**Background**

Glaziers set heavy panes on building sites where no crane can reach: indoors, under a roof edge, or behind scaffolding. They need a battery-driven, walk-behind vacuum lifting robot that one person can steer, and that brings a pane to its frame and holds it there. We are a specialist maker and sell through dealers, who demonstrate, hire out and repair the machines.

**Goals**

- Lift panes of up to 400 kg, and up to 200 kg held 400 mm further from the machine.
- Handle smooth panes of up to 3.0 x 1.3 m.
- Take a pane flat from the floor, set it upright with its middle at 2.1 m, or hold it flat overhead at 2.7 m.
- Turn the pane a quarter turn in its own plane, and carry it edge-on to either side.
- Move the pane 80 mm sideways for fitting, without driving.
- Travel at 4 km/h or more, and stand safely on a 4% slope.
- Recharge overnight, within 10 hours, from a mains socket.

**Constraints**

- Without a pane it passes a 900 mm doorway; it may be reset by hand for this.
- Length at most 2.7 m when stowed; mass at most 900 kg.
- Anything removed for transport weighs at most 15 kg a piece.
- The grip holds twice the rated load, and still holds the pane after one vacuum failure (EN 13155). Overloading must be prevented.
- 24 V on board, to suit the dealers' service stock.
- Outdoor use in rain, dust and site dirt.
- 150 machines a year, at a middle price for this trade: cost counts, but after safety.
- We cut, bend, machine, weld and coat metal in-house. Suppliers offer castings, forgings, extrusions, mouldings, gears, springs, printed parts, plating, heat treatment and electronics.

**Design reasoning**

**What the brief asks of the machine**

Three cases size the structure: 400 kg held close, 200 kg held far out, and 400 kg swung to one side. An upright pane hangs about 0.72 m ahead of the tilt pin, so tipping matters before strength does.

**Keeping it on its wheels**

1. *Counterweighted cart.* Legs reaching forward under the pane would save ballast, but they would strike the wall or pallet. I use two front wheels, one rear wheel and a 1,005 mm wheelbase.

2. *Ballast in hand-sized plates.* Sixteen 25.4 mm steel plates of about 12.8 kg make 204 kg, centred 0.94 m behind the front axle. Spine and backbone are solid bar, so they add weight without taking more room.

3. *Full load only with the boom raised.* At 41° the pane is 0.785 m ahead of the axle. With a margin of 1.25 this asks for 400 x 0.785 x 1.25 = 393 kg m. With the boom low I estimate 253 kg drawn in and 143 kg run out. Carrying 400 kg there needs about 215 kg more ballast, or 1,030 kg in all, which breaks the mass limit. A limiter reads load pins, angles and reach, and enforces the chart.

4. *Side stabilizers.* A swung pane hangs 488 mm off centre, outside the tyre's middle at 320 mm. Folding arms put a roller about 795 mm out. With one folded, the limiter allows at most 200 kg.

**Reaching the opening**

5. *Telescoping boom.* A rigid boom of full reach makes the machine 2.92 m long. A 500 mm stroke brings it to 2.42 m. The inner tube is 63.5 x 88.9 x 6.35 mm S355. At 41°, 400 kg and the telescope actuator's push bend it at the mouth pads with about 3,860 N m, or 100 MPa. It slides on eight shimmed acetal pads. The side pads span the tube's 70 mm flat, because their edges take the twist of a swung pane.

6. *Side shift at the axle.* A slide at the head would add weight where it tips the cart most. Here the chassis slides 100 mm on its front axle, in greased bronze bushes behind wipers.

**Holding the glass**

7. *Four 290 mm cups.* At -65 kPa and a friction of 0.5, with a 284 mm sealed diameter, they hold 4 x 4,117 x 0.5 = 8,230 N, or 840 kg. Cups 10 mm smaller hold 780 kg and miss the factor of two. Each of two circuits serves a diagonal pair, so one alone holds 420 kg in balance. Latching valves keep their state without power.

8. *Adjustable frame.* The uprights move along a crossbar and the cups along the uprights. The crossbar has a 4.76 mm wall, since the whole pane hangs on it. Sprung stems let the cups meet an uneven pane.

**Each movement: need against supply**

- *Lift:* two 16 kN screw actuators. Their arm shrinks to 219 mm at 55°, giving 7,010 N m. The pane takes 400 x 9.81 x 1.422 = 5,580 N m; the remaining 1,430 N m must carry boom and head. One actuator would fail.
- *Telescope:* 16 kN. I estimate 14.4 kN with 400 kg swung across; to be tested.
- *Tilt:* the arm falls to 68 mm at one end. With the boom at 55° and the head 45° down, the pane asks for 2,060 N m. A 16 kN screw gives 1,090 N m; a 36 kN oil cylinder gives 2,450 N m, which leaves 390 N m for the head's own weight. It has its own sealed power pack, so no oil line runs along the machine.
- *Swing:* by hand, held by a 16 mm index pin at 90 mm radius. Swung and laid flat, pane and frame load it with 2,100 / 0.09 = 23 kN, or about 120 MPa in shear.
- *Rotation:* a self-locking worm slewing drive of 200 N m. It turns 400 kg gripped up to 50 mm off centre. A rotary union passes both vacuum circuits.
- *Side shift:* 12 kN on the axle at a friction of 0.2 needs 2.4 kN; the actuator gives 4.5 kN.
- *Travel:* 1,215 kg on a 5% slope with 2% rolling drag needs 104 N m at the 250 mm wheel. The drive gives 100 N m continuously and 250 N m at peak.
- *Steering:* by hand, 80° each way. A skidding tyre bends the shaft with 1,200 N m, or 134 MPa on 45 mm, so the larger taper bearing sits below. Whether one person can turn the wheel at a standstill is to be tested; if not, the tiller needs a longer arm.

**Making 150 a year**

- Laser- or plasma-cut plate and sawn tube and bar, MAG-welded: this needs no dedicated dies. Critical bores are finished after welding, because heat moves them.
- Turned 42CrMo4 pins, hardened and ground, with bushes at the boom, tilt and swing pivots.
- Control and pump boxes of bent sheet, with welded ends, gasketed doors and powder coat against rain.
- Cup backs sand-cast in A356 with 2° draft, then faced and tapped; 600 a year do not call for die-casting tools. Seals are pressed in EPDM.
- Bought: actuators, drive wheel, tiller head, slewing drive, limiter, pumps, valves, batteries and cable chain.

**Cables and hoses**

Drive leads run inside the mast. A conduit loops round the boom pivot, and a chain carries motor leads, sensor bus and hoses to the nose. Pumps and vacuum circuits have separate fuses on a standby supply, so a stop button does not release the glass.

**Assembly and service**

1. Weld, bore and coat the frames; fit bushes, seals and bearing cups.
2. Fit axle, wheels, stabilizers, drive and tiller.
3. Load the ballast.
4. Join the two booms with their pads and chain; pin them to the mast and fit the lift actuators.
5. Fit batteries and boxes, then yoke, tilt cylinder, slewing drive, frame and cups.
6. Lay the remaining cables; calibrate the limiter with test weights.

Dealers reach the electrics through two doors and the battery lid. Pins come out after a circlip, and the axle housings have grease nipples.

**Check against the brief**

The model below still lacks the changes named here; every miss, the front brakes and wet grip hold up its release.

- 400 kg, and 200 kg 400 mm further out: **missed with the boom low**. The chart allows them from 41° and 33°, subject to a tipping test. At 41° an upright pane's middle is already 1.74 m high; this miss stays open. The front axle must move 170 mm forward: that gains just under (815 + 500) x 0.17 = 224 kg m, since axle and wheels move too, and 215 x 0.94 = 202 are missing; the tipping test must confirm it.
- 3.0 x 1.3 m pane flat from the floor: **met for lighter panes**, up to the chart's 143 kg, with the boom run out, where its edge clears the tyres by 97 mm. Drawn in, it would meet them; so a pane of this size that weighs 400 kg is **missed**. The telescope must run out 170 mm further too; whether the cart then carries 400 kg has to be worked out.
- Upright at 2.1 m and overhead at 2.7 m: **met with 200 kg**, 2.35 m and 3.04 m with the boom run out. Drawn in, where 400 kg are rated, it reaches 1.94 m and 2.63 m: **missed**. Boom pivot and lift actuator feet must go up 160 mm, which costs some stability on slopes. The boom goes only 12° down, so the drawn-in head would then stop 802 - 722 = 80 mm short of a pane on the floor: a lift that reaches lower has to be worked out with it.
- Quarter turn and edge-on carrying: **met within the load chart**, endless rotation and 90° swing each way. To stand on end, a 3.0 m pane needs its middle over 1.5 m up; on the move, the lower loads given under the slope apply.
- 80 mm sideways: **missed**. The axle slides 100 mm, but the braked rear wheel stays put, so the cart also yaws up to 5.7° from end to end, which skews a 3.0 m pane by 3,000 x sin 5.7° = 298 mm. How that wheel can follow without driving has to be worked out, or the slide must move to the head; fitting accuracy is to be tested.
- 4 km/h: **met without a pane**, 4.9 km/h by gearing. **Missed with a pane**: while the cups grip, the controller leaves 1.5 km/h, for safety. Does that suit the buyer?
- 4% slope: **missed** with 400 kg at 41°. Nose downhill, the pane's height takes 400 x 1.74 x 0.04 = 28 kg m off the rear wheel, which then holds at most 0.6 x (393 - 314 - 28) / 1.005 = 30 kg against a pull of 1,215 x 0.04 = 49 kg. One wheel brakes, so on a 5% fall I estimate 218 kg drawn in with the boom low, and 400 kg only from 50°. Both front wheels need spring-applied brakes, **to be tested**; they may widen the cart. What takes their torque has to be worked out, since the round axle can turn in its bushes and the side shift's actuator must not hold it.
- Doorway: **met**. The cart is 788 mm wide over its stub axles. With the frame on end and the cups moved in two holes, the head is 796 mm.
- Length and mass: **length met**, 2.42 m. Mass is **not shown**: a specified 815 kg leaves 85 kg for the changes named here, whose weight has to be worked out; the first machine is to be weighed.
- Removable pieces: **met**, 12.8 kg.
- Grip: **not shown**. For a dry pane gripped at its middle I calculate 840 kg and 420 kg, only 5% to spare on an assumed friction. Wet glass, where friction is lower, and leakage are **to be tested**. Under a friction of 0.48 (0.5 x 800 / 840) the grip falls short, so the wet test must size larger cups.
- Overload prevention: **to be tested** with the limiter.
- Charging: **to be tested**. 100 Ah at 15 A takes 6.7 h before the final taper.
- 24 V: **met**, two 12 V batteries in series.
- Rain and dirt: **to be tested**.
- Price: **not costed**.
- Lift margin at 55° and tilt margin with the head fully down: **to be tested**; both are tight. The moments of boom and head must be worked out first: above 1,430 N m for the lift or 390 N m for the tilt, that actuator must be stronger.

design.py (build123d, millimetres) builds the pieces and their assembly, and ends with product, the parts list, where each made piece names the folder of its shop programs. Its other words: bodies: what moves as one, the first standing still; joins: how the copies of a body hold; joints: a tree, each at 0 in the pose drawn; stops: copies that meet at the end of a range; loops: pins that close a linkage; rolls: how it runs on the floor; springs: their two ends; cables: drawn only; order: each copy with the way it comes from, and how far; show: about six seconds of the product at work; along: threaded on before the wire is fixed; yearly: how many are made in a year; spec: the ratings, loads, sizes and flows of such a product; drives: what moves each axis; tools: tool points with their payload. Part 1 of 6:

FILE: design.py
"""Walk-behind glazing robot: a ballasted three-wheeled cart, a raising telescopic boom and four vacuum cups on an H-frame.

x is the robot's right, y runs forward from the steering axis, z is up."""

import math
from collections import namedtuple

from build123d import *


# Stock sheet and plate
SHIM, T1, T2, T3, T5, T6, T8, T10, T13, T16, T19, T25 = 1.21, 1.52, 2.28, 3.04, 4.76, 6.35, 7.94, 9.53, 12.7, 15.88, 19.05, 25.4
WALL, CORNER, BAR_CORNER = 3, 1.5, 5  # wall of the light box tubes; outer corner radius of a box tube, in walls; and of a solid bar
CLEAR = {4: 4.5, 5: 5.5, 6: 6.6, 8: 9, 10: 11, 12: 13.5}  # clearance holes
PITCH = {4: 0.7, 5: 0.8, 6: 1, 8: 1.25, 10: 1.5, 12: 1.75, 16: 2, 20: 2.5}
CLINCH = {4: 5.4, 5: 6.4}  # holes for self-clinching nuts
G14, G14_PITCH, G14_CORE = 13.16, 1.337, 11.8  # pipe thread G1/4, ISO 228
PANEL_HOLE = 22.3  # panel controls, IEC 60947-5-1
VENT = 5  # lets the air out of a tube that is welded shut
PLAY = 0.04  # off a pin that runs in an H7 hole
SIDE_PLAY = 0.8  # of a bushed boss in its welded fork
LEAD_IN = 0.5  # chamfer at the mouth of a bore

BOOM_ANGLE, BOOM_OUT, HEAD_ANGLE, FRAME_ROLL = 14, 440, -19, 2

# Base frame
BASE_Z, BASE_H = 64, 76.2
BACKBONE_W, RAIL_W = 127, 50.8  # the backbone is solid bar, like the spine
DECK_W, DECK_REAR, DECK_FRONT = 410, 620, 961
DECK_Z = BASE_Z + BASE_H
RAIL_REAR, RAIL_FRONT = DECK_REAR + T10, DECK_FRONT - T16
LEAN, MAST_FOOT = 11, 350  # the mast leans back; its front face at the base
MAST_W, MAST_D, MAST_TOP, MAST_SLOPE = 82.55, 152.4, 900, 20
PIVOT_UP, PIVOT_BACK = 848, 50  # the boom's pivot, along the mast and behind its front face
BOSS_D, RING_D, WELD_CHAMFER = 50.8, 88.9, 3
BULKHEAD_W, BULKHEAD_H, BULKHEAD_WAIST = 524, 476, 205
SPINE_H, SPINE_Z, TAIL, TAIL_R = 139.7, 395, -170, 22
BARS, BAR_Z, BAR_D = (-75, 75), 380, 23.812
BALLAST_PLATES, BALLAST_GAP = 8, 4
BALLAST_TOP, BALLAST_STEP, BALLAST_FOOT, BALLAST_FRONT = 465, 312, 268, 240
HAND_SLOTS, HAND_SLOT = ((-82, 431), (133, 431)), (106, 31)  # plasma cuts no narrower slot
STACK = MAST_W / 2 + BALLAST_GAP + BALLAST_PLATES * T25

# Front axle and side shift; the chassis slides on the axle
AXLE_Y, WHEEL_D, WHEEL_W, TRACK = 1005, 305, 100, 640
AXLE_D, AXLE_L, STUB_D, STUB_COLLAR = 50.8, 532, 30, 12
HUB_L = 84
HOUSING_D, HOUSING_IN, HOUSING_OUT, HOUSING_BORE = 76.2, 100, 180, 60.33
WIPER_W, NIPPLE_AT = 6.35, 20  # a 2 x 2 3/8 inch wiper shuts each end of a housing, and the room behind its bush is greased
AXLE_BUSH_L, AXLE_PLAY = 40, 0.45  # the play takes the drawn tube's tolerance, the bush's closing in its seat and the axle's bending
AXLE_CHEEK_X, SHIFT, SHIFT_Z, SHIFT_PINS = 160, 50, 236, (-130, 250)

# Stabilizers: the hinge leans, so that a folded arm carries its roller high
LEG_HINGE, LEG_LEAN, LEG_TUBE = (252, 805, 110), 10, 50.8
LEG_TAIL, LEG_KNEE, LEG_SHIN, LEG_LOCK = 25, 240, 280, 55
LEG_SPREAD, LEG_STOP = 90, 37  # spread, the arm meets a stop that far from its hinge
LEG_SWITCH, LEG_SWITCH_L = (38, 12), (9, 21)  # a proximity switch in the upper hinge plate senses the spread arm
ROLLER_D, ROLLER_DROP, ROLLER_AXLE, FORK_GAP = 90, 9, 16, 43.5  # spread, the roller stands 3 over the floor, less than the near tyre gives under a pane
ROLLER_LAND = 16  # its tread is bevelled to the hinge's lean, so that it lies flat there

# Steering and tiller
DRIVE_D, DRIVE_W, MOTOR_D, DRIVE_FACE, DRIVE_PCD, DRIVE_SCREWS = 250, 80, 110, -58, 136, 6
FORK_Z, FORK_SPIGOT, STEER_TUBE_D, STEER_HEAD_D, STEER_TUBE_Z = 268, 50, 66.675, 88.9, (288.5, 485)
BEARING_BORE, BEARING_OD, BEARING_T, BEARING_CUP = 30, 55, 17, 13  # the upper bearing: ISO 355, 32006
KING_BORE, KING_OD, KING_T, KING_CUP = 45, 75, 20, 15.5  # the lower one, where a skidding tyre bends the shaft with 1200 N m: ISO 355, 32009
KING_FILLET, COLLAR_D, KING_SEAL_W = 1, 55, 8  # the lower cone stands on a collar, on which a seal to DIN 3760 runs
CUP_SEAT, SLIDING_SEAT, KING_CUP_SEAT, KING_SEAT = BEARING_OD - 0.04, BEARING_BORE - 0.02, KING_OD - 0.04, KING_BORE - 0.02  # both cones slide, so that the nut sets the preload
BEARING_Z = (317.5, 467)  # the shoulders on which the cups seat
HUB_Z, HUB_BORE = (BEARING_Z[1] + BEARING_T, 600), 25
KEY, KEY_Z = (8, 7, 40), 545  # DIN 6885 A
STEER, STOP_Y, STOP_D, STOP_H = 80, -85, 25.4, 65
ARM_W, ARM_H, ARM_Z, ARM_FRONT, ARM_REAR, ARM_EXIT = 69.85, 50.8, 570, 34, -193, -152
ARM_WAY, ARM_WAY_LEAN, ARM_SWEEP, ARM_SWEEP_H = -29, 5, 26, 20  # the conduit's swept elbow lies so near the hub that it passes the control box at full lock
TILLER_SWITCH, TILLER_SWITCH_Z = (8.5, -137.5), 612.5  # it senses the foot of the upright post across 1.5
POST, POST_WALL, POST_PIVOT, POST_BELOW, POST_ABOVE, POST_NOTCH, FOLD, LUG_GAP = 63.5, T6, (-168, 638), 24, 268, 22, 50, 28
POST_SWITCHES, POST_WINDOW, POST_EAR = (178, 220), (40, 160, 232), 22
POST_SEAT, POST_SPIGOT, SPIGOT_PLAY, SPIGOT_SCREWS = 52, 30, 0.2, (-14, 14)  # the head's spigot stands in a milled seat
COVER_SCREWS = [(-18, 45), (18, 45), (-18, 148), (18, 148), (0, 241)]
STRUT_FOOT, STRUT_TOP = (-16, -10), 130  # gas spring in the post, from the tiller's pivot
GRIP_AXIS = (-91, 150)  # throttle axis, from the top of the post

# Boxes
BOX_X, BOX_Y, BOX_Z, BOX_L, BOX_H, BOX_DEEP, BOX_LIP = 58, 154, 648, 200, 300, 130, 20
BOX_MOUNTS = [(-19, -108), (61, -108), (-59, 107), (21, 107)]  # forward and up from the box's middle
DOOR_SCREWS = [(sx * 85, sy * 138) for sx in (-1, 1) for sy in (-1, 1)]
DOOR_LAP, DOOR_RETURN, DOOR_PLAY = 3, 12, 1  # the door laps over the box, and its upper edge is folded over the top
GASKET_W, GASKET_T, GASKET_GAP = 21, 3, 2  # a spacer at each screw lets the door's gasket be squeezed by a third
JOYSTICKS, JOYSTICK_OUT, LAMP = [35 * k for k in range(-2, 3)], 75, (46, 29)
RAIL_SPAN, RAIL_H, RAIL_ROD, RAIL_BEND, RAIL_OUT = 150, 78, 11.112, 18, 114
Conduit = namedtuple("Conduit", "d bore thread out saddles")  # its sizes, its elbow's thread, and where it lies on the control box
BOOM_CONDUIT = Conduit(28.5, 23, 40, 34, (-76, 62))  # a size up, so that its six cables fill 36% of it
TILLER_CONDUIT = Conduit(22, 17, 32, 82, (-76, -2))  # the drive's conduit is of this size too
CONDUIT_LOW, CONDUIT_GAP, SOCKET = -122, 2, (78, 107)
SWEEP, SWEEP_START, ELBOW_SOCKET = 30, 24.5, 12  # in the box's elbows the cables turn on this radius, which begins so far above the hole
GLANDS, CROSSOVER, MAST_WAY, HOSE_WAY, GROMMET_HOLE = [(95, -85), (95, -48), (95, -11)], (78, 122), (21, -125), (105, 60), 25
DRIVE_WAY, MOTOR_WAY = 195, (0, 50, -111)  # the drive's cables go down inside the mast, out through its left wall, and through a conduit into the motor
BOARD_L, BOARD_W, BOARD_T, BOARD_R, BOARD_HOLE, BOARD_AT, STANDOFF = 186, 144, 1.6, 3, 4.3, (0, 24), (7.1, 18)
BOARD_HOLES = [(sx * 87, sy * 66) for sx in (-1, 0, 1) for sy in (-1, 1)]
BOARD_AXES, AXIS_PITCH = ("left lift", "right lift", "side shift", "telescope", "tilt", "rotation"), 27
BOARD_PLUGS = {**{name: (AXIS_PITCH * (k - 2.5) + math.copysign(6, k - 2.5), -31.5) for k, name in enumerate(BOARD_AXES)}, "plus": (0, -53), "minus": (0, -37),
               "standby": (-76, 61), "pumps": (-56, 61), "joysticks": (-24, 61), "pendant": (28, 61), "stop": (60, 61), "key": (72, 61),
               "release": (-26, 49), "buttons": (-8, 49), "circuit 1": (14, 49), "circuit 2": (38, 49), "bus": (60, 49), "traction": (78, 49), "limiter": (52, 36)}
CONTROLLER_AT, CONTROLLER_FEET, CONTACTOR_AT, CONTACTOR_FEET = (34, -76), 108, (-64, -76), 50
PUMPS, PUMP_FEET, TANKS, TANK_FEET = [(6, -83), (6, -24)], 140, [(-46, 41), (46, 41)], 78
ISOLATOR, BUZZER = (-5, 44), (32, 110)
ISOLATOR_PLATE, ISOLATOR_SCREWS, ISOLATOR_BODY, ISOLATOR_STUDS, ISOLATOR_DEEP = 72, 56, (58, 38), 28, 58  # a marine battery switch, in a hole of 59
STOP_TOP, STOP_FRONT = (-62, 104), (100, 80)  # one stop button on the pump box for the tiller, one on the control box's front for the joysticks and the pane
VACUUM_BUTTONS = [(70, 130), (70, -20), (70, -130)]  # the middle one grips; the outer two release, 260 apart for two hands (ISO 13851); behind the tiller
CASE_W, CASE_L, CASE_H, CASE_Y, CASE_SCREW_Y = 390, 322, 280, 799, 120
CASE_PLAY, CASE_COATS = 1, 0.4  # tray, walls and lid nest with play lengthwise; across, where it is screwed, the lid leaves room for the coats
CASE_LOW, CASE_HIGH, CASE_WAY, CASE_WAY_D = 50, 268, 236, 30  # screws, cable way and mains inlet
CASE_EARTH, LID_EARTH = 250, (0, -112)
CASE_VENTS = [(y, z) for y in (80, 96, 232, 248) for z in range(30, 157, 18)]  # 16 cm2 low and as much high; on charge EN 62485 asks for 13.4
BATTERY, BATTERY_GAP, TIE_Y, TIE_L, TRAY_Y = (168, 305, 210), 24, 85, 245, 130
POLE_IN, POLE_Y, POLE_H = 28, 120, 12
CHARGER_Y, CHARGER_FEET, CHARGER_AIR, FUSE_Y, FUSE_FEET = -16, 190, 8, 49, 90
SENSOR_UP, SENSOR_Y, SENSOR_TIP = 609, -42, 50  # the bracket's tip is round about the steering axis, so that the tiller conduit swings past it
LIMITER, LIMITER_UP, LIMITER_SCREWS = (76, 120, 36), 600, 136  # the load limiter lies on the mast's front face, between the boxes
LIMITER_PLUGS, LIMITER_PLUG_H = [(0, 30), (-26, -38), (-9, -38), (9, -38), (26, -38)], 14  # to the board; right stabilizer, both load pins, left stabilizer

# Boom, from its pivot: along it, and above it
OUTER_W, OUTER_H, BOOM_MID, OUTER_REAR, OUTER_MOUTH = 88.9, 114.3, 135, -100, 1130
BOOM_TOP = BOOM_MID + OUTER_H / 2
INNER_W, INNER_H, INNER_REAR, INNER_FRONT, STROKE = 63.5, 88.9, 550, 1670, 500
PAD_L, PAD_W, PAD_T, PAD_SCREWS, MOUTH_PAD, TAIL_PAD = 75, 44, 6.5, 30, 1088, 598  # each pad lies on a shim that is picked, from none to 2.4, to leave 0.2 of play
SIDE_PAD_W, SIDE_PAD_SCREWS = 70, 44  # the side pads span the inner tube's whole flat: their edges take the torque of a pane that is swung across
MOUTH_RIB, MOUTH_RIB_GAP, MOUTH_RIB_PLAY = 16, 46, 0.4  # two welded ribs round the mouth back the pads
SEAM_W, SEAM_H, PAD_SINK = 16, 1.6, 0.2  # a tail pad straddles the outer tube's weld seam, and its screws lie under that groove
EYE, EYE_D = (243, 322), 52
LIFT_PIN, LIFT_X, LIFT_FOOT, LIFT_RANGE = (480, 159), 96, (470, 202), (-26, 41)
LIFT_BOSS_X, LIFT_SHOULDER, LIFT_ROOF, LIFT_BEND, GUSSET_Y = 76, 50, 225, 15, 34
LOAD_PIN_H = 22  # the lift actuators stand on load pins
REACH_REAR, REACH_FRONT, REACH_H = 203, 1520, 236
TILT_PIN, TILT_REAR, TILT_LEVER, TILT_LEVER_ANGLE = (1690, 15), (940, -35), 195, -61
TILT_RANGE = (-67, 68)  # from 100 degrees under the boom's line to 35 over it: the cups lie flat on a pane from the floor up to 0.5 m, and under one overhead
BRIDGE_L, BRIDGE_AT, BRIDGE_SLOPE = 520, (1300, 16), 4.5
CHAIN_X, CHAIN_LOW, CHAIN_START, CHAIN_TRAY, CHAIN_SCREWS = -92, 78, 952, 390, 34
CHAIN_W, CHAIN_H, CHAIN_PITCH, CHAIN_TURN = 60, 30, 46, 36  # a link, and how far it bends
CHAIN_LYING, CHAIN_FREE, CHAIN_RUN = 2, 12, 11  # links on the tray as it stands, links that roll, links that stay straight
MANIFOLD, MANIFOLD_S, PORT_X, PORT_H, MANIFOLD_SCREW = (84, 40, 47), -66, 30, 30, 10  # under the hood
HOOD_REAR, HOOD_FRONT, SWITCHES, FILTER_AT = -89, 55, (7, 39), (28, 126)
CONDUIT_CLAMP = (-30, 72)
LOOM_CLAMPS, LOOM_SCREWS = (330, 460), 66  # under the telescope actuator
BOOM_SWITCH, HEAD_SWITCH, ANGLE_FEET = 620, (160, 25), 40  # angle switches, on the boom's right and on the yoke: they tell the limiter how each stands
JUNCTION, JUNCTION_AT, JUNCTION_FEET = (78, 54, 30), (1612, 36), 90  # the head's sensors plug into a box on the nose's left
JUNCTION_GLANDS = [(1, -15), (-1, -15), (-1, 15)]

# Actuators: lift, telescope and side shift are screw actuators of one family
PIN, TILT_EYE, EYE_W, EYE_GAP, GEAR_W, GEAR_FROM, GEAR_TO, MOTOR_OFF = 20, 25, 39.5, 40, 60, 22, 92, 62
ROD_D, PISTON_L, COLLAR_L, NECK = 28, 12, 22, 40
LIFT_ACTUATOR = (760, 424, ROD_D)  # pin to pin drawn in, stroke, rod: its end switches end the boom's range, at -12 and 55 degrees
REACH_ACTUATOR = (REACH_FRONT - REACH_REAR - BOOM_OUT, STROKE, ROD_D)
SHIFT_ACTUATOR = (SHIFT_PINS[1] - SHIFT_PINS[0] - SHIFT, 2 * SHIFT, ROD_D)
# The tilt actuator is a welded 50/30 oil cylinder with its own power pack, which hangs under the nose plates
TILT_ACTUATOR, BARREL_D, BARREL_BORE, BARREL_EYE = (565, 361, 30), 60, 50, 50
BARREL_NECK, BARREL_BASE, TILT_PISTON_L, OIL_PIPE, GLAND_THREAD = 29, 51, 40, (17.5, 30.5), (52, 20)
BARREL_END = TILT_ACTUATOR[0] - NECK - COLLAR_L
PACK_D, PACK_OFF, PACK_STEPS = 80, 74, (10, 120, 165, 295)  # along it: tank, pump and valve block, motor

# Head, from the tilt pin: forward, and up
HEAD_AXIS, YOKE_HALF, EAR_REAR, YOKE_FRONT, SWING_A = 25, 60, 112, 200, 230
YOKE_RIB_L, YOKE_RIB_LAP, YOKE_RIB_SLOPE = 130, 12, 23  # two ribs from the ears to the tilt boss close the yoke into a box, which takes the torque of a pane that is swung across
INDEX_R, INDEX_D, INDEX_STEP, INDEX_THREAD, INDEX_TRAVEL = 90, 16, 45, 24, 16
SWING, SWING_STOP = 92, (16, 32)  # just past the last index hole the clevis meets a dowel
SWING_SWITCH, SWING_WINDOW, SWING_SWITCH_L = 52, 18, (15, 15)  # while the head is straight, a switch in the lower clevis plate looks through a hole in the ear
BUSH_FLANGE, BACK_A, CLEVIS_W, CLEVIS_NOSE = 1.5, 350, 170, 42
CLEVIS_HIP = (CLEVIS_W / 2 - 30, BACK_A - SWING_A - 40, 22)
CLEVIS_GAP = 2 * (YOKE_HALF + T16 + BUSH_FLANGE) + SIDE_PLAY
SLEW_A, SLEW_L, SLEW_SCREWS, HUB_SCREWS = BACK_A + T13, 97, (52, 45), (38, 42)
UNION_D, UNION_SCREWS, UNION_PORT, UNION_PORTS = 50, 64, 19, 18  # both vacuum circuits pass through a rotary union in the slewing drive's hollow centre
UNION_HEAD, UNION_SLOT = (14, 44, 12), (14.6, 112)  # a slot in the hub plate turns the union's head, and lets its hoses out
HUB_NECK, HUB_NECK_W = 65, 127  # it sets the frame so far ahead that uprights and cup stems pass the slewing motor in every hole, with the springs pressed in
BAR_A, FRAME_TUBE, SLEEVE, SLEEVE_WALL = SLEW_A + SLEW_L + T13 + HUB_NECK, 50.8, 57.15, 2.7
CROSSBAR_L, CROSSBAR_HOLES, TEE_X = 1670, [195 + 117 * k for k in range(6)], -120
CROSSBAR_WALL = T5  # heavier than the uprights', since the whole pane hangs on it
STRAPS, STRAP_W, HOSE_D = (258, 590), 20, 8
UPRIGHT_L, UPRIGHT_HOLES = 790, [110 + 80 * k for k in range(4)]
UPRIGHT_X, CUP_V = CROSSBAR_HOLES[4], UPRIGHT_HOLES[3]
CROSSBAR_A = BAR_A + FRAME_TUBE / 2
UPRIGHT_A = CROSSBAR_A - SLEEVE / 2 - FRAME_TUBE / 2
BLOCK, STEM_D, SPRING_L, CUP_GIVE = 31.75, 20, 65, 20  # each cup rides on a sprung stem
BLOCK_L, STEM_BUSH, STEM_SHOULDER, STEM_COLLAR = 90, 23, 23.6, 31  # so long a guide, lined with PTFE, runs free when the cup's rim is pressed
GUIDE_L = BLOCK_L + 2 * BUSH_FLANGE
CUP_X = UPRIGHT_X - SLEEVE / 2 - BLOCK / 2
CUP_D, CUP_BACK_D, CUP_A, CUP_PLATE, CUP_HUB, CUP_PORT = 290, 244, 715, 12, 42, 72
CUP_LIP, CUP_RIB, CUP_WEB = 17, 10, 4  # the lip stands proud of the ribs, so that it seals first on a pane that is 1.5 degrees askew
STEM_REAR = UPRIGHT_A - SLEEVE / 2
STEM_L = CUP_A - CUP_LIP - CUP_HUB - STEM_REAR + BUSH_FLANGE
STEM_FLATS = (27, STEM_L - 16, STEM_L - 3)  # for a spanner: across, from and to
PANE, PANE_AT, SQUEEZE = (3000, 1300, 8), (30, 0), 1.5  # the pane has just met the lips; the vacuum then bends them until it lies on the ribs

X, Y, Z = Vector(1, 0, 0), Vector(0, 1, 0), Vector(0, 0, 1)
SIDES = (-1, 1)
LOW = (Align.CENTER, Align.CENTER, Align.MIN)
HIGH = (Align.CENTER, Align.CENTER, Align.MAX)


def sin(a):
    return math.sin(math.radians(a))


def cos(a):
    return math.cos(math.radians(a))


def tan(a):
    return math.tan(math.radians(a))


def polar(r, a):
    return r * cos(a), r * sin(a)


def at(point, z=Z, x=None):
    """A place at that point, with its own z and x along the given ways."""
    return Location(Plane(origin=point, x_dir=x or (Y if abs(Vector(z).X) > 0.9 else X), z_dir=z))


def side(x, y=0, z=0):
    """The place of a plate that is drawn as seen from the right, with its left face at x."""
    return at((x, y, z), X, Y)


def pair(inner, thickness, y=0, z=0):
    """Two such plates, left and right, with their inner faces at that distance from the middle."""
    return [side(-inner - thickness, y, z), side(inner, y, z)]


def closed(runs):
    """The face inside a chain of (start, middle or None, end), whose gaps are straight."""
    edges = []
    for (a, middle, b), following in zip(runs, runs[1:] + runs[:1]):
        if middle is not None:
            edges.append(Edge.make_three_point_arc(a, middle, b))
        if (following[0] - b).length > 1e-6:
            edges.append(Edge.make_line(b, following[0]))
    face = Face(Wire(edges))
    return face if face.normal_at().Z > 0 else -face


def outline(*corners, bevel=False):
    """A face through corners (x, y) or (x, y, radius); with bevel the corners are chamfered."""
    points, runs = [Vector(c[0], c[1]) for c in corners], []
    for k, (corner, p) in enumerate(zip(corners, points)):
        r = corner[2] if len(corner) > 2 else 0
        u, v = (points[k - 1] - p).normalized(), (points[(k + 1) % len(points)] - p).normalized()
        half = math.degrees(math.acos(max(-1, min(1, u.dot(v))))) / 2
        if not r:
            runs.append((p, None, p))
        elif bevel:
            runs += [(p + u * r, None, p + u * r), (p + v * r, None, p + v * r)]
        else:
            runs.append((p + u * (r / tan(half)), p + (u + v).normalized() * (r / sin(half) - r), p + v * (r / tan(half))))
    return closed(runs)


def belt(*circles):
    """A face whose edge runs anticlockwise round circles (x, y, radius); radius 0 is a corner, a negative one a hollow."""
    normals = []
    for a, b in zip(circles, circles[1:] + circles[:1]):
        normals.append(math.degrees(math.atan2(b[1] - a[1], b[0] - a[0]) - math.acos((a[2] - b[2]) / math.dist(a[:2], b[:2]))))
    runs = []
    for k, (x, y, r) in enumerate(circles):
        turn = (normals[k] - normals[k - 1]) % 360 - (360 if r < 0 else 0)
        a, middle, b = (Vector(x, y) + Vector(polar(r, normals[k - 1] + turn * f)) for f in (0, 0.5, 1))
        runs.append((a, middle if r else None, b))
    return closed(runs)


def rounded(w, h, r, x=0, y=0):
    return outline(*[(x + i * w / 2, y + j * h / 2, r) for i, j in ((-1, -1), (1, -1), (1, 1), (-1, 1))])


def disc(d, x=0, y=0):
    return Pos(x, y) * Face(Wire.make_circle(d / 2))


def hexagon(flats):
    return outline(*[polar(flats / 2 / cos(30), 60 * k) for k in range(6)])


def section(*points):
    """Half the section of a turned piece, through (diameter, z) or (diameter, z, chamfer)."""
    return Plane.XZ * outline(*[(p[0] / 2, *p[1:]) for p in points], bevel=True)


def strip(t, *path, r=None):
    """The section of a bent sheet: the metal lies left of the path, and the bends have an inner radius of t, or r."""
    points, near, far, r = [Vector(p) for p in path], [], [], r or t
    for k, p in enumerate(points):
        u = (p - points[k - 1] if k else points[1] - p).normalized()
        v = (points[k + 1] - p).normalized() if k < len(points) - 1 else u
        q, turn = p + Z.cross(u + v) * (t / (1 + u.dot(v))), u.cross(v).Z
        near.append((p.X, p.Y, 0 if abs(turn) < 1e-6 else r + t if turn > 0 else r))
        far.append((q.X, q.Y, 0 if abs(turn) < 1e-6 else r if turn > 0 else r + t))
    return outline(*near, *far[::-1])


def holes(d, points, way=Z, depth=None):
    """Cuts holes at the points: right through along the way, or from each point to that depth."""
    faces = [at(Vector(p), way) * disc(d) for p in points]
    extrude(faces, amount=depth or 2000, both=not depth, mode=Mode.SUBTRACT)


def pin_holes(d, points, t, z=0):
    """Holes for pins and bushes through a plate that lies on z, with a lead-in at both mouths."""
    wide = d + 2 * LEAD_IN
    for x, y in points:
        revolve(Pos(x, y, z) * section((0, 0), (wide, 0), (d, LEAD_IN), (d, t - LEAD_IN), (wide, t), (0, t)), Axis((x, y, 0), Z), mode=Mode.SUBTRACT)


def block(x, y, z, r=0, mode=Mode.ADD):
    """A block between (from, to) on each axis, its upright edges rounded."""
    extrude(Pos(0, 0, z[0]) * rounded(x[1] - x[0], y[1] - y[0], r, sum(x) / 2, sum(y) / 2), amount=z[1] - z[0], mode=mode)


def rod(d, start, way, length, mode=Mode.ADD):
    extrude(at(start, way) * disc(d), amount=length, mode=mode)


def tube(w, h, wall, start, end, mitres=(0, 0)):
    """A box tube along y, w wide and h high, or a solid bar if it has no wall; a mitre moves its end along y by the tangent times z."""
    ring = rounded(w, h, CORNER * wall).cut(rounded(w - 2 * wall, h - 2 * wall, (CORNER - 1) * wall)) if wall else rounded(w, h, BAR_CORNER)
    extrude(Plane.XZ.offset(h - start) * ring, amount=end - start + 2 * h, dir=Y)
    for y, mitre, keep in ((start, mitres[0], Keep.TOP), (end, mitres[1], Keep.BOTTOM)):
        split(bisect_by=Plane(origin=(0, y, 0), z_dir=(0, cos(mitre), -sin(mitre))), keep=keep)


def tray(length, width, depth, t, lip=0, shut=True):
    """A folded tray on z = 0, with a lip turned in on the two walls across y; if shut, the walls run on to close the corners."""
    x, y = length / 2, width / 2
    ends = [(-y, depth), (-y, 0), (y, 0), (y, depth)]
    lipped = Plane.YZ * strip(t, *([(lip - y, depth), *ends, (y - lip, depth)] if lip else ends))
    extrude(lipped, amount=x - 2 * t, both=True)
    extrude(Plane.XZ * strip(t, (-x, depth), (-x, 0), (x, 0), (x, depth)), amount=y - 2 * t, both=True)
    if shut:
        extrude(lipped.cut(Plane.YZ * rounded(width + 2, 4 * t + 2, 0)).faces(), amount=x - t - 0.5, both=True)
        for s in SIDES:
            block(sorted((s * x, s * (x - t))), (-y, y), (2 * t + 1, depth))


MAST = Pos(0, MAST_FOOT, BASE_Z) * Rot(90 + LEAN, 0, 0)  # y up the mast, z to the rear
PIVOT = (MAST * Pos(0, PIVOT_UP, PIVOT_BACK)).position
BOOM = Pos(PIVOT) * Rot(BOOM_ANGLE, 0, 0)
HEAD = BOOM * Pos(0, *TILT_PIN) * Rot(HEAD_ANGLE - BOOM_ANGLE, 0, 0)
WRIST = HEAD * Pos(0, 0, HEAD_AXIS)
FRAME = WRIST * Rot(0, FRAME_ROLL, 0)
TILLER = Pos(0, *POST_PIVOT)
LEGS = [Pos(s * LEG_HINGE[0], *LEG_HINGE[1:]) * Rot(-LEG_LEAN, 0, 0) for s in SIDES]
SHINS = [leg * Pos(0, -LEG_KNEE, 0) * Rot(LEG_LEAN, 0, 0) for leg in LEGS]
LEFT_BOX, RIGHT_BOX = (at((s * BOX_X, BOX_Y, BOX_Z), X * s, Y * s) for s in SIDES)  # y up, z outward
CASE = Pos(0, CASE_Y, DECK_Z + T13)
AXLE_Z, DRIVE_Z = WHEEL_D / 2, DRIVE_D / 2
LEVER_END = polar(TILT_LEVER, TILT_LEVER_ANGLE)
POST_IN = POST - 2 * POST_WALL
PIVOT_BOSS_L, TILT_BOSS_L = OUTER_W - 2 * 2 - SIDE_PLAY, INNER_W - 2 * BUSH_FLANGE - SIDE_PLAY


def mast_y(z, behind=0):
    """Where a face that lies so far behind the mast's front face is at height z."""
    return MAST_FOOT - behind / cos(LEAN) - (z - BASE_Z) * tan(LEAN)


# ---------------------------------------------------------------- chassis: one MAG weldment
def make_mast():
    way = MAST.inverse() * Pos(0, BOX_Y + MAST_WAY[0], BOX_Z + MAST_WAY[1])
    with BuildPart() as mast:
        tube(MAST_W, MAST_D, T8, MAST_D / 2 * tan(LEAN), MAST_TOP - MAST_D / 2 * tan(MAST_SLOPE), (LEAN, -MAST_SLOPE))
        holes(BOSS_D + 0.2, [(0, PIVOT_UP, PIVOT_BACK - MAST_D / 2)], X)
        chamfer(mast.edges(Select.LAST).filter_by(GeomType.CIRCLE).filter_by(lambda edge: abs(edge.center().X) > MAST_W / 2 - 1), WELD_CHAMFER)  # the weld is dressed flush
        holes(GROMMET_HOLE, [(-MAST_W / 2, way.position.Y, way.position.Z - MAST_D / 2)], X, 2 * T8)
        holes(22, [(-MAST_W / 2, DRIVE_WAY, 0)], X, 2 * T8)
        holes(6, [(x, y, -MAST_D / 2) for x, y in feet((0, LIMITER_UP), LIMITER_SCREWS, True)], Z, 2 * T8)
        holes(6, [(s * 18, SENSOR_UP + 28, MAST_D / 2) for s in SIDES], -Z, 2 * T8)
    return mast.part


def make_mast_cap():
    with BuildPart() as cap:
        extrude(rounded(MAST_W - 6, MAST_D / cos(MAST_SLOPE) - 6, 9), amount=T5)
    return cap.part


def make_boss(length, bore, seat):
    """A pivot boss, bored right through for a bush at each end."""
    with BuildPart() as boss:
        revolve(section((bore, 0, 0.5), (seat, 0, 1), (seat, length, 1), (bore, length, 0.5)), Axis.Z)
    return boss.part


def make_pivot_boss():
    return make_boss(PIVOT_BOSS_L, 34, BOSS_D)


def make_bulkhead():
    wide, narrow = BULKHEAD_W / 2, DECK_W / 2 - 5
    half = [(narrow, -4, 10), (narrow, BULKHEAD_WAIST - 40, 20), (wide, BULKHEAD_WAIST, 20), (wide, BULKHEAD_H, 70)]
    with BuildPart() as bulkhead:
        extrude(outline(*half, *[(-x, y, r) for x, y, r in half[::-1]]), amount=T25)
    return bulkhead.part


def make_backbone():
    with BuildPart() as backbone:
        tube(BACKBONE_W, BASE_H, 0, mast_y(BASE_Z + BASE_H / 2, -T25), RAIL_FRONT, (-LEAN, 0))
    return backbone.part


def make_side_rail():
    with BuildPart() as rail:
        tube(RAIL_W, BASE_H, T5, RAIL_REAR, RAIL_FRONT)
        holes(VENT, [(0, CASE_Y, -BASE_H / 2)], Z, 2 * T5)
    return rail.part


def make_rear_web():
    with BuildPart() as web:
        extrude(rounded((DECK_W - BACKBONE_W) / 2, BASE_H, 3), amount=T10)
    return web.part


def make_front_web():
    with BuildPart() as web:
        extrude(rounded(DECK_W, BASE_H, 3), amount=T16)
    return web.part


def make_deck():
    with BuildPart() as deck:
        extrude(rounded(DECK_W, DECK_FRONT - DECK_REAR, 4, 0, (DECK_FRONT + DECK_REAR) / 2 - CASE_Y), amount=T13)
        holes(8, [(0, s * y) for s in SIDES for y in (TIE_Y, TRAY_Y)])
    return deck.part


def make_axle_cheek():
    root = DECK_FRONT - AXLE_Y
    with BuildPart() as cheek:
        extrude(belt((root, BASE_Z + 4 - AXLE_Z, 0), (root + 20, BASE_Z + 14 - AXLE_Z, 10), (5, 0, 51), (root + 8, 42, 8), (root, 0, 0)), amount=T13)
        holes(HOUSING_D + 0.4, [(0, 0)])
    return cheek.part


def make_axle_housing():
    with BuildPart() as housing:
        add(make_boss(HOUSING_OUT - HOUSING_IN, HOUSING_BORE, HOUSING_D))
        holes(6, [(0, 0, NIPPLE_AT)], X, HOUSING_D)
    return housing.part


def make_shift_lug(foot, rise):
    """A lug that stands on a round bar and takes an actuator's shoulder screw."""
    with BuildPart() as lug:
        extrude(belt((-foot / 2, -rise, 0), (foot / 2, -rise, 0), (0, 0, 20)), amount=T19)
        holes(16, [(0, 0)])
    return lug.part


def make_chassis_lug():
    return make_shift_lug(46, SHIFT_Z - AXLE_Z - HOUSING_D / 2)


def make_axle_lug():
    return make_shift_lug(32, SHIFT_Z - AXLE_Z - AXLE_D / 2)


def make_lift_seat():
    with BuildPart() as seat:
        extrude(rounded(2 * (LIFT_X + EYE_GAP / 2 + T13 + 10), 100, 8), amount=T19)
    return seat.part


def make_lift_lug():
    rise = LIFT_FOOT[1] - DECK_Z - T19
    with BuildPart() as lug:
        extrude(belt((-40, -rise, 0), (40, -rise, 0), (0, -3, 22)), amount=T13)
        pin_holes(PIN, [(0, 0)], T13)
        holes(6, [(0, -keeper("Load pin"))])
    return lug.part


def make_leg_plate():
    """Hinge plate of a stabilizer, with a lock hole for folded and for spread; x points outward."""
    root = DECK_W / 2 - LEG_HINGE[0]
    with BuildPart() as plate:
        extrude(belt((root, -LEG_LOCK - 22, 0), (0, -LEG_LOCK, 22), (*polar(LEG_LOCK, -45), 22), (LEG_LOCK, 0, 22), (LEG_STOP + 5, 26, 9), (root, 35, 0)), amount=T10)
        pin_holes(PIN, [(0, 0)], T10)
        pin_holes(12.3, [(0, -LEG_LOCK), (LEG_LOCK, 0)], T10)
        holes(8, [LEG_SWITCH])
    return plate.part


def make_leg_stop():
    with BuildPart() as stop:
        extrude(rounded(20, LEG_TUBE + 1, 1), amount=T6)
    return stop.part


def make_spine():
    with BuildPart() as spine:
        tube(MAST_W, SPINE_H, 0, TAIL, mast_y(SPINE_Z, MAST_D), (0, -LEAN))
        extrude(Plane.YZ * outline((TAIL, -SPINE_H), (MAST_FOOT, -SPINE_H), (MAST_FOOT, SPINE_H / 2), (TAIL, SPINE_H / 2, TAIL_R)), amount=MAST_W, both=True, mode=Mode.INTERSECT)
        holes(STEER_TUBE_D + 0.2, [(0, 0)])
        holes(24, [(0, y, BAR_Z - SPINE_Z) for y in BARS], X)
        chamfer(spine.edges(Select.LAST).filter_by(GeomType.CIRCLE), 2 * WELD_CHAMFER)  # the weld is dressed flush
    return spine.part


def make_cap(w, h, wall):
    """Closes a box tube, and stands back from its edge for the weld."""
    with BuildPart() as cap:
        extrude(rounded(w - wall, h - wall, wall), amount=T5)
    return cap.part


def make_steering_tube():
    """Goes into the spine from below, up to its head, which holds the lower bearing and the seal."""
    head, low, high, top = (z - STEER_TUBE_Z[0] for z in (SPINE_Z - SPINE_H / 2, *BEARING_Z, STEER_TUBE_Z[1]))
    bore, shoulder = 47.625, 66
    with BuildPart() as steering:
        revolve(section((KING_CUP_SEAT, 0, 0.5), (STEER_HEAD_D, 0, 1), (STEER_HEAD_D, head, 1), (STEER_TUBE_D, head), (STEER_TUBE_D, top, 1), (CUP_SEAT, top, 0.5), (CUP_SEAT, high),
                        (bore, high), (bore, low + 2), (shoulder, low + 2), (shoulder, low), (KING_CUP_SEAT, low)), Axis.Z)
    return steering.part


def make_steering_stop():
    with BuildPart() as stop:
        revolve(section((0, 0), (STOP_D, 0, 1), (STOP_D, STOP_H, 2), (0, STOP_H)), Axis.Z)
    return stop.part


def make_ballast_bar():
    length = 2 * STACK - 6  # the washers bear on the plates, however thick these come
    with BuildPart() as bar:
        Cylinder(BAR_D / 2, length)
        for s in SIDES:
            holes(12, [(0, 0, s * length / 2)], Z * -s, 32)
            holes(10.2, [(0, 0, s * length / 2)], Z * -s, 38)
    return bar.part


def make_box_mount():
    with BuildPart() as mount:
        revolve(section((8, 0), (24, 0, 1), (24, BOX_X - MAST_W / 2, 0.5), (8, BOX_X - MAST_W / 2)), Axis.Z)
    return mount.part


def make_ballast_plate():
    toe = BALLAST_FRONT + (BALLAST_TOP - BALLAST_FOOT) * tan(LEAN)
    with BuildPart() as plate:
        extrude(outline((TAIL, BALLAST_STEP, 8), (106, BALLAST_STEP, 12), (136, BALLAST_FOOT, 12), (toe, BALLAST_FOOT, 15), (BALLAST_FRONT, BALLAST_TOP, 25), (TAIL, BALLAST_TOP, TAIL_R)), amount=T25)
        extrude([rounded(*HAND_SLOT, 6, *slot) for slot in HAND_SLOTS], amount=T25, mode=Mode.SUBTRACT)
        holes(24.5, [(y, BAR_Z) for y in BARS])
    return plate.part


def make_ballast_washer():
    """Thick enough to bridge the bar's hole under the bolt's full load."""
    with BuildPart() as washer:
        extrude(disc(36), amount=T10)
        holes(CLEAR[12], [(0, 0)])
    return washer.part


# ---------------------------------------------------------------- front axle
def make_axle():
    with BuildPart() as axle:
        Cylinder(AXLE_D / 2, AXLE_L)
        Cylinder(AXLE_D / 2 - T6, AXLE_L, mode=Mode.SUBTRACT)
    return axle.part


def make_stub_axle():
    plug, journal, end = AXLE_D - 2 * T6 - 0.3, STUB_COLLAR + HUB_L + 0.4, STUB_COLLAR + HUB_L + 32
    with BuildPart() as stub:
        revolve(section((0, -50), (plug, -50, 1.5), (plug, 0), (AXLE_D - 1, 0, 2), (AXLE_D - 1, STUB_COLLAR, 0.5), (STUB_D - PLAY, STUB_COLLAR), (STUB_D - PLAY, journal, 0.5),
                        (20, journal), (20, journal + 2), (16.5, journal + 2), (16.5, journal + 7), (20, journal + 7), (20, end, 1.5), (0, end)), Axis.Z)
    return stub.part


def make_axle_bush():
    bore, seat = AXLE_D + AXLE_PLAY, HOUSING_BORE + 0.09
    with BuildPart() as bush:
        revolve(section((bore, -AXLE_BUSH_L, 0.5), (seat, -AXLE_BUSH_L, 1), (seat, 0, 0.5), (bore, 0, 0.5)), Axis.Z)
    return bush.part


# ---------------------------------------------------------------- stabilizers
def make_leg():
    with BuildPart() as leg:
        tube(LEG_TUBE, LEG_TUBE, T6, -LEG_KNEE, LEG_TAIL, (-LEG_LEAN / 2, 0))
        pin_holes(PIN, [(0, 0)], LEG_TUBE, -LEG_TUBE / 2)
        pin_holes(12.3, [(0, -LEG_LOCK)], LEG_TUBE, -LEG_TUBE / 2)
    return leg.part


def make_shin():
    with BuildPart() as shin:
        tube(LEG_TUBE, LEG_TUBE, T6, -LEG_SHIN, 0, (0, LEG_LEAN / 2))
    return shin.part


FORK_TOP = ROLLER_D / 2 + 4


def make_roller_fork():
    """Bent over the roller; z runs along the axle, y is up."""
    top, width = FORK_TOP + T6, 2 * T6 + FORK_GAP
    with BuildPart() as fork:
        extrude(Plane.YZ * strip(T6, (-28, 0), (top, 0), (top, width), r=9), amount=28, both=True)
        extrude(belt((0, 0, 28), (28, top, 0), (-28, top, 0)), amount=width, mode=Mode.INTERSECT)
        holes(12.5, [(0, 0)])
    return fork.part


def make_roller_cheek():
    with BuildPart() as cheek:
        extrude(belt((0, 0, 28), (28, FORK_TOP, 0), (-28, FORK_TOP, 0)), amount=T6)
        holes(ROLLER_AXLE, [(0, 0)])
    return cheek.part


def make_roller():
    bore, width, rim = ROLLER_AXLE + 0.3, FORK_GAP - 1, ROLLER_D - 2 * ROLLER_LAND * tan(LEG_LEAN)
    with BuildPart() as roller:
        revolve(section((bore, 0, 0.5), (rim, 0, 2), (ROLLER_D, ROLLER_LAND), (ROLLER_D, width - ROLLER_LAND), (rim, width, 2), (bore, width, 0.5)), Axis.Z)
    return roller.part


# ---------------------------------------------------------------- pins and spacers
CIRCLIPS = {  # DIN 471: groove, thickness, lug height, ring width, plier hole, gap
    8: (7.6, 0.8, 3.2, 1.5, 1.2, 1.8), 12: (11.5, 1, 3.3, 1.8, 1.7, 3.3), 20: (19, 1.2, 4, 2.6, 2, 3.6), 25: (23.9, 1.2, 4.4, 3, 2, 4.2), 30: (28.6, 1.5, 5, 3.5, 2, 4.2)}
PINS = {  # diameter, the width of what the pin goes through, and the wall under its head that it is pressed into
    "Reach pin": (PIN, OUTER_W + 2 * T8, T8), "Nose pin": (PIN, INNER_W + 2 * T10, T10),
    "Lever pin": (TILT_EYE, EYE_GAP + 2 * T8, T8), "Anchor pin": (TILT_EYE, INNER_W + 2 * T10, T10),
    "Leg pin": (PIN, LEG_TUBE + 1 + 2 * T10, T10), "Tiller pin": (12, POST, POST_WALL), "Strut pin": (8, POST, POST_WALL), "Strut foot pin": (8, LUG_GAP + 2 * T8, T8),
    "Load pin": (PIN, EYE_GAP + 2 * T13, 0), "Boom pin": (30, OUTER_W + 2 * T8 + 2 * T10, 0), "Tilt pin": (25, INNER_W + 2 * T10, 0), "Swing pin": (25, CLEVIS_GAP + 2 * T16, 0)}
END_PLAY, PRESS = 0.6, {8: 0.03, 12: 0.04, 20: 0.04, 25: 0.05}
SHIM_RINGS, SHIM_RING_T = {20: 28, 25: 35, 30: 42}, 2  # DIN 988, by pin: one lies under the circlip, picked to suit the fork as it is welded and coated
KEYED_PINS, PIN_FLAT, KEEPER = ("Boom pin", "Load pin", "Load pin", "Tilt pin", "Swing pin"), 3.5, 8.6  # a screw beside a flat on the head keeps each from turning


def keeper(name):
    return PINS[name][0] / 2 + KEEPER


def clip_seat(name):
    """How far the circlip lies from the pin's head."""
    d, grip, _ = PINS[name]
    return grip + END_PLAY + SHIM_RING_T * (d in SHIM_RINGS)


def make_pin(name):
    """A headed pin with a groove for a circlip; the head bears on z = 0."""
    d, _, wall = PINS[name]
    (groove, clip, *_), near = CIRCLIPS[d], -clip_seat(name)
    far, tail, (head, high) = near - clip - 0.1, 1.9 if d <= PIN else 2.6, (d + 5, 3) if wall else (d + 12, 6)
    seat = [(d - PLAY, 0.5 - wall), (d + PRESS[d], 0.5 - wall), (d + PRESS[d], 0)] if wall else [(d - PLAY, 0)]
    with BuildPart() as pin:
        revolve(section((0, far - tail), (d - PLAY, far - tail, 0.4), (d - PLAY, far), (groove, far), (groove, near), (d - PLAY, near), *seat, (head, 0), (head, high, 0.8), (0, high)), Axis.Z)
        if name in KEYED_PINS:
            block((-head, head), (d / 2 + PIN_FLAT, head), (0, high), mode=Mode.SUBTRACT)
    return pin.part


def make_load_pin():
    """Carries a lift actuator's foot and measures its force; the lead leaves its head through a gland."""
    with BuildPart() as pin:
        add(make_pin("Load pin"))
        rod(13, (0, -3, 6), Z, LOAD_PIN_H - 6)
    return pin.part


def make_spacer(d, gap, eye):
    """One of two sleeves that keep an eye in the middle of its fork."""
    length = round((gap - eye) / 2 - 0.45, 1)
    with BuildPart() as spacer:
        revolve(section((d + 0.5, 0, 0.3), (d + 8, 0, 0.5), (d + 8, length, 0.5), (d + 0.5, length, 0.3)), Axis.Z)
    return spacer.part


def make_reach_spacer():
    return make_spacer(PIN, OUTER_W, EYE_W)


def make_nose_spacer():
    return make_spacer(PIN, INNER_W, EYE_W)


def make_anchor_spacer():
    return make_spacer(TILT_EYE, INNER_W, EYE_W)


def make_tiller_spacer():
    return make_spacer(12, POST_IN, LUG_GAP + 2 * T8)


def make_strut_spacer():
    return make_spacer(8, POST_IN, 8)


def make_strut_foot_spacer():
    return make_spacer(8, LUG_GAP, 8)


# ---------------------------------------------------------------- steering and tiller
DRIVE_BOLTS = [polar(DRIVE_PCD / 2, 360 * k / DRIVE_SCREWS) for k in range(DRIVE_SCREWS)]
SHAFT_STEPS = [z - FORK_Z - T16 for z in (BEARING_Z[0] - KING_T, BEARING_Z[1] - 12, HUB_Z[0] - 1, HUB_Z[1] - 2)]  # collar, upper journal, hub's seat, thread


def make_fork_top():
    with BuildPart() as top:
        extrude(outline((DRIVE_FACE - T16 - 8, -66, 8), (44, -40, 25), (44, 40, 25), (DRIVE_FACE - T16 - 8, 66, 8)), amount=T16)
        holes(FORK_SPIGOT + 0.4, [(0, 0)])
    return top.part


def make_fork_side():
    with BuildPart() as plate:
        extrude(belt((0, 0, 84), (56, FORK_Z - DRIVE_Z, 0), (-56, FORK_Z - DRIVE_Z, 0)), amount=T16)
        holes(MOTOR_D + 0.6, [(0, 0)])
        holes(CLEAR[8], DRIVE_BOLTS)
    return plate.part


def make_steering_shaft():
    """Stands on the fork's top plate at z = 0."""
    seat, neck, step, thread = SHAFT_STEPS
    with BuildPart() as shaft:
        revolve(section((0, 2 - T16), (FORK_SPIGOT, 2 - T16, 1), (FORK_SPIGOT, 0), (COLLAR_D, 0), (COLLAR_D, seat, 1), (KING_SEAT, seat), (KING_SEAT, seat + KING_T + 1), (KING_BORE - 1, seat + KING_T + 3),
                        (KING_BORE - 1, neck - 15), (SLIDING_SEAT, neck), (SLIDING_SEAT, step, 0.8),
                        (HUB_BORE - PLAY, step), (HUB_BORE - PLAY, thread, 0.5), (16.5, thread), (16.5, thread + 4), (20, thread + 4), (20, thread + 32, 1.5), (0, thread + 32)), Axis.Z)
        fillet(shaft.edges().filter_by(GeomType.CIRCLE).filter_by(lambda edge: abs(2 * edge.radius - KING_SEAT) < 0.01).sort_by(Axis.Z)[0], KING_FILLET)
        with BuildSketch(Plane.YZ.offset(HUB_BORE / 2 - 4)):
            with Locations((0, KEY_Z - FORK_Z - T16)):
                SlotOverall(KEY[2], KEY[0], rotation=90)
        extrude(amount=10, mode=Mode.SUBTRACT)
    return shaft.part


def make_tiller_hub():
    length = HUB_Z[1] - HUB_Z[0]
    with BuildPart() as hub:
        revolve(section((HUB_BORE, 0, 0.5), (38, 0), (38, 1.5), (BOSS_D, 1.5, 0.5), (BOSS_D, length, 1), (HUB_BORE, length, 0.5)), Axis.Z)
        block((0, HUB_BORE / 2 + 3.3), (-KEY[0] / 2, KEY[0] / 2), (0, length), mode=Mode.SUBTRACT)
    return hub.part


def make_stop_plate():
    """Covers the top bearing; its ears meet the stop at full lock."""
    way, across = Vector(polar(1, STEER - 90)), Vector(polar(1, STEER))
    root, tip, back = way * 42 + across * (STOP_D / 2), way * 102 + across * (STOP_D / 2), way * 98 + across * 42
    half = [(26, -42, 25), (root.X, root.Y, 5), (tip.X, tip.Y, 5), (back.X, back.Y, 8), (30, 44, 30)]
    with BuildPart() as plate:
        extrude(outline(*half, *[(-x, y, r) for x, y, r in half[::-1]]), amount=T8)
        holes(BOSS_D + 0.4, [(0, 0)])
    return plate.part


def make_tiller_arm():
    with BuildPart() as arm:
        tube(ARM_W, ARM_H, T5, ARM_REAR, ARM_FRONT)
        holes(BOSS_D + 0.2, [(0, 0)])
        holes(22, [(-ARM_W / 2, ARM_WAY, 0)], X, 2 * T5)
        holes(14, [(0, ARM_EXIT, ARM_H / 2)], -Z, 2 * T5)
        holes(8, [(*TILLER_SWITCH, ARM_H / 2)], -Z, 2 * T5)
    return arm.part


def make_arm_cap():
    return make_cap(ARM_W, ARM_H, T5)

def make_tiller_lug():
    """Its toe stops the post upright, its heel stops it folded back."""
    foot = ARM_Z + ARM_H / 2 - POST_PIVOT[1]
    heel, toe = POST_NOTCH * cos(FOLD) - POST / 2 * sin(FOLD), POST_IN / 2
    with BuildPart() as lug:
        extrude(outline((-22, foot), (toe, foot), (toe, -14), (18, 19, 16), (-18, 19, 16), (-26, heel, 2), (-42, heel, 2), (-42, heel - 12, 4)), amount=T8)
        pin_holes(12, [(0, 0)], T8)
        pin_holes(8, [STRUT_FOOT], T8)
    return lug.part


def make_tiller_post():
    """Along y from the pivot, z to the rear."""
    width, low, high = POST_WINDOW
    with BuildPart() as post:
        tube(POST, POST, POST_WALL, -POST_BELOW, POST_ABOVE)
        extrude(Plane.YZ * outline((-POST_BELOW, -POST), (POST_ABOVE, -POST), (POST_ABOVE, POST / 2), (-POST_BELOW, POST / 2, POST_EAR)), amount=POST, both=True, mode=Mode.INTERSECT)
        extrude(Plane.XZ.offset(-POST_ABOVE) * rounded(POST_SEAT, POST_SEAT, 5), amount=POST_SPIGOT + 1, dir=-Y, mode=Mode.SUBTRACT)
        block((-POST_IN / 2, POST_IN / 2), (-POST_BELOW - 10, POST_NOTCH), (POST_IN / 2 - 3.5, POST), 4, Mode.SUBTRACT)
        block((-width / 2, width / 2), (low, high), (0, POST), 6, Mode.SUBTRACT)
        holes(12, [(0, 0, 0)], X)
        holes(8, [(0, STRUT_TOP, 0)], X)
        holes(CLEAR[6], [(0, POST_ABOVE - POST_SPIGOT / 2, z) for z in SPIGOT_SCREWS], X)
        holes(22.5, [(POST / 2, y, 0) for y in POST_SWITCHES], -X, 2 * POST_WALL)
        holes(4, [(x, y, POST / 2) for x, y in COVER_SCREWS], -Z, 2 * POST_WALL)
    return post.part


def make_post_cover():
    with BuildPart() as cover:
        extrude(rounded(50, 228, 4, 0, 148), amount=T1)
        holes(CLEAR[4], COVER_SCREWS)
    return cover.part


def make_sensor_bracket():
    """Its foot lies on the mast's rear face, its arm reaches level over the steering shaft."""
    shaft = (MAST * Pos(0, SENSOR_UP, MAST_D)).position.Y
    arm, up = Vector(0, sin(LEAN), cos(LEAN)), Vector(0, cos(LEAN), -sin(LEAN))
    tip = arm * (shaft + SENSOR_TIP + 1)
    with BuildPart() as bracket:
        extrude(Plane.YZ * strip(T3, (tip.Y, tip.Z), (0, 0), (42, 0)), amount=30, both=True)
        extrude(at(arm * shaft, up) * rounded(64, SENSOR_TIP, 0, 0, -SENSOR_TIP).cut(disc(2 * SENSOR_TIP)), amount=2 * T3, both=True, mode=Mode.SUBTRACT)
        holes(CLEAR[6], [(s * 18, 28, -1) for s in SIDES], Z, 2 * T3)
        holes(8, [arm * (shaft - SENSOR_Y)], up, 2 * T3)
    return bracket.part


# ---------------------------------------------------------------- boxes
def feet(middle, span, upright=False):
    return [(middle[0], middle[1] + s * span / 2) if upright else (middle[0] + s * span / 2, middle[1]) for s in SIDES]


def corners(x, y):
    return [(i * x, j * y) for i in SIDES for j in SIDES]


def conduit_height(conduit):
    return conduit.d / 2 + CONDUIT_GAP


def saddle_span(conduit):
    return conduit.d + 12


BOARD_POSTS = [(BOARD_AT[0] + x, BOARD_AT[1] + y) for x, y in BOARD_HOLES]
LEFT_FEET = feet(CONTROLLER_AT, CONTROLLER_FEET) + feet(CONTACTOR_AT, CONTACTOR_FEET)
RIGHT_FEET = [p for pump in PUMPS for p in feet(pump, PUMP_FEET)] + [p for tank in TANKS for p in feet(tank, TANK_FEET)]


CONDUITS = (BOOM_CONDUIT, TILLER_CONDUIT)
ISOLATOR_FEET = corners(ISOLATOR_SCREWS / 2, ISOLATOR_SCREWS / 2)


def box_shell():
    """Back, top and bottom of a box, with lips for the door. Its two ends are welded on all round, so that only the drain is open."""
    y = BOX_H / 2
    extrude(Plane.YZ * strip(T2, (BOX_LIP - y, BOX_DEEP), (-y, BOX_DEEP), (-y, 0), (y, 0), (y, BOX_DEEP), (y - BOX_LIP, BOX_DEEP)), amount=BOX_L / 2 - T2, both=True)
    holes(CLINCH[5], [(x, y, BOX_DEEP) for x, y in DOOR_SCREWS], -Z, 2 * T2)


def make_control_box():
    """The left box: x points to the rear, y up, z to the door."""
    with BuildPart() as box:
        box_shell()
        holes(CLEAR[8], [(-x, y, 0) for x, y in BOX_MOUNTS], Z, T2)
        holes(STANDOFF[0], BOARD_POSTS, Z, T2)
        holes(CLINCH[4], LEFT_FEET, Z, T2)
        holes(GROMMET_HOLE + 0.2, [(-x, y, 0) for x, y in (CROSSOVER, MAST_WAY)], Z, T2)
        holes(PANEL_HOLE, [(x, BOX_H / 2, z) for x, z in (*[(x, JOYSTICK_OUT) for x in JOYSTICKS], LAMP)], -Y, T2)
        holes(CLEAR[5], [(s * RAIL_SPAN / 2, BOX_H / 2, RAIL_OUT) for s in SIDES], -Y, T2)
        holes(VENT, [(0, -BOX_H / 2, BOX_DEEP / 2)], Y, T2)  # drain
    return box.part


def make_pump_box():
    """The right box: x points forward, y up, z to the door."""
    x, z = ISOLATOR
    with BuildPart() as box:
        box_shell()
        holes(CLEAR[8], BOX_MOUNTS, Z, T2)
        holes(CLINCH[4], RIGHT_FEET, Z, T2)
        holes(GROMMET_HOLE + 0.2, [CROSSOVER], Z, T2)
        holes(ISOLATOR_BODY[0] + 1, [(x, BOX_H / 2, z)], -Y, T2)
        holes(CLINCH[4], [(x + a, BOX_H / 2, z + b) for a, b in ISOLATOR_FEET], -Y, T2)
        holes(PANEL_HOLE, [(STOP_TOP[0], BOX_H / 2, STOP_TOP[1])], -Y, T2)
        holes(6, [(x, -BOX_H / 2, z) for x in range(-60, 61, 20) for z in (60, 80)], Y, T2)  # the pumps' exhaust leaves here
    return box.part


def make_box_end(*patterns):
    """x points to the door, y is up; each pattern is a size of hole and its points."""
    with BuildPart() as end:
        extrude(rounded(BOX_DEEP, BOX_H, 2 * T2, BOX_DEEP / 2), amount=T2)
        for d, points in patterns:
            holes(d, points)
    return end.part
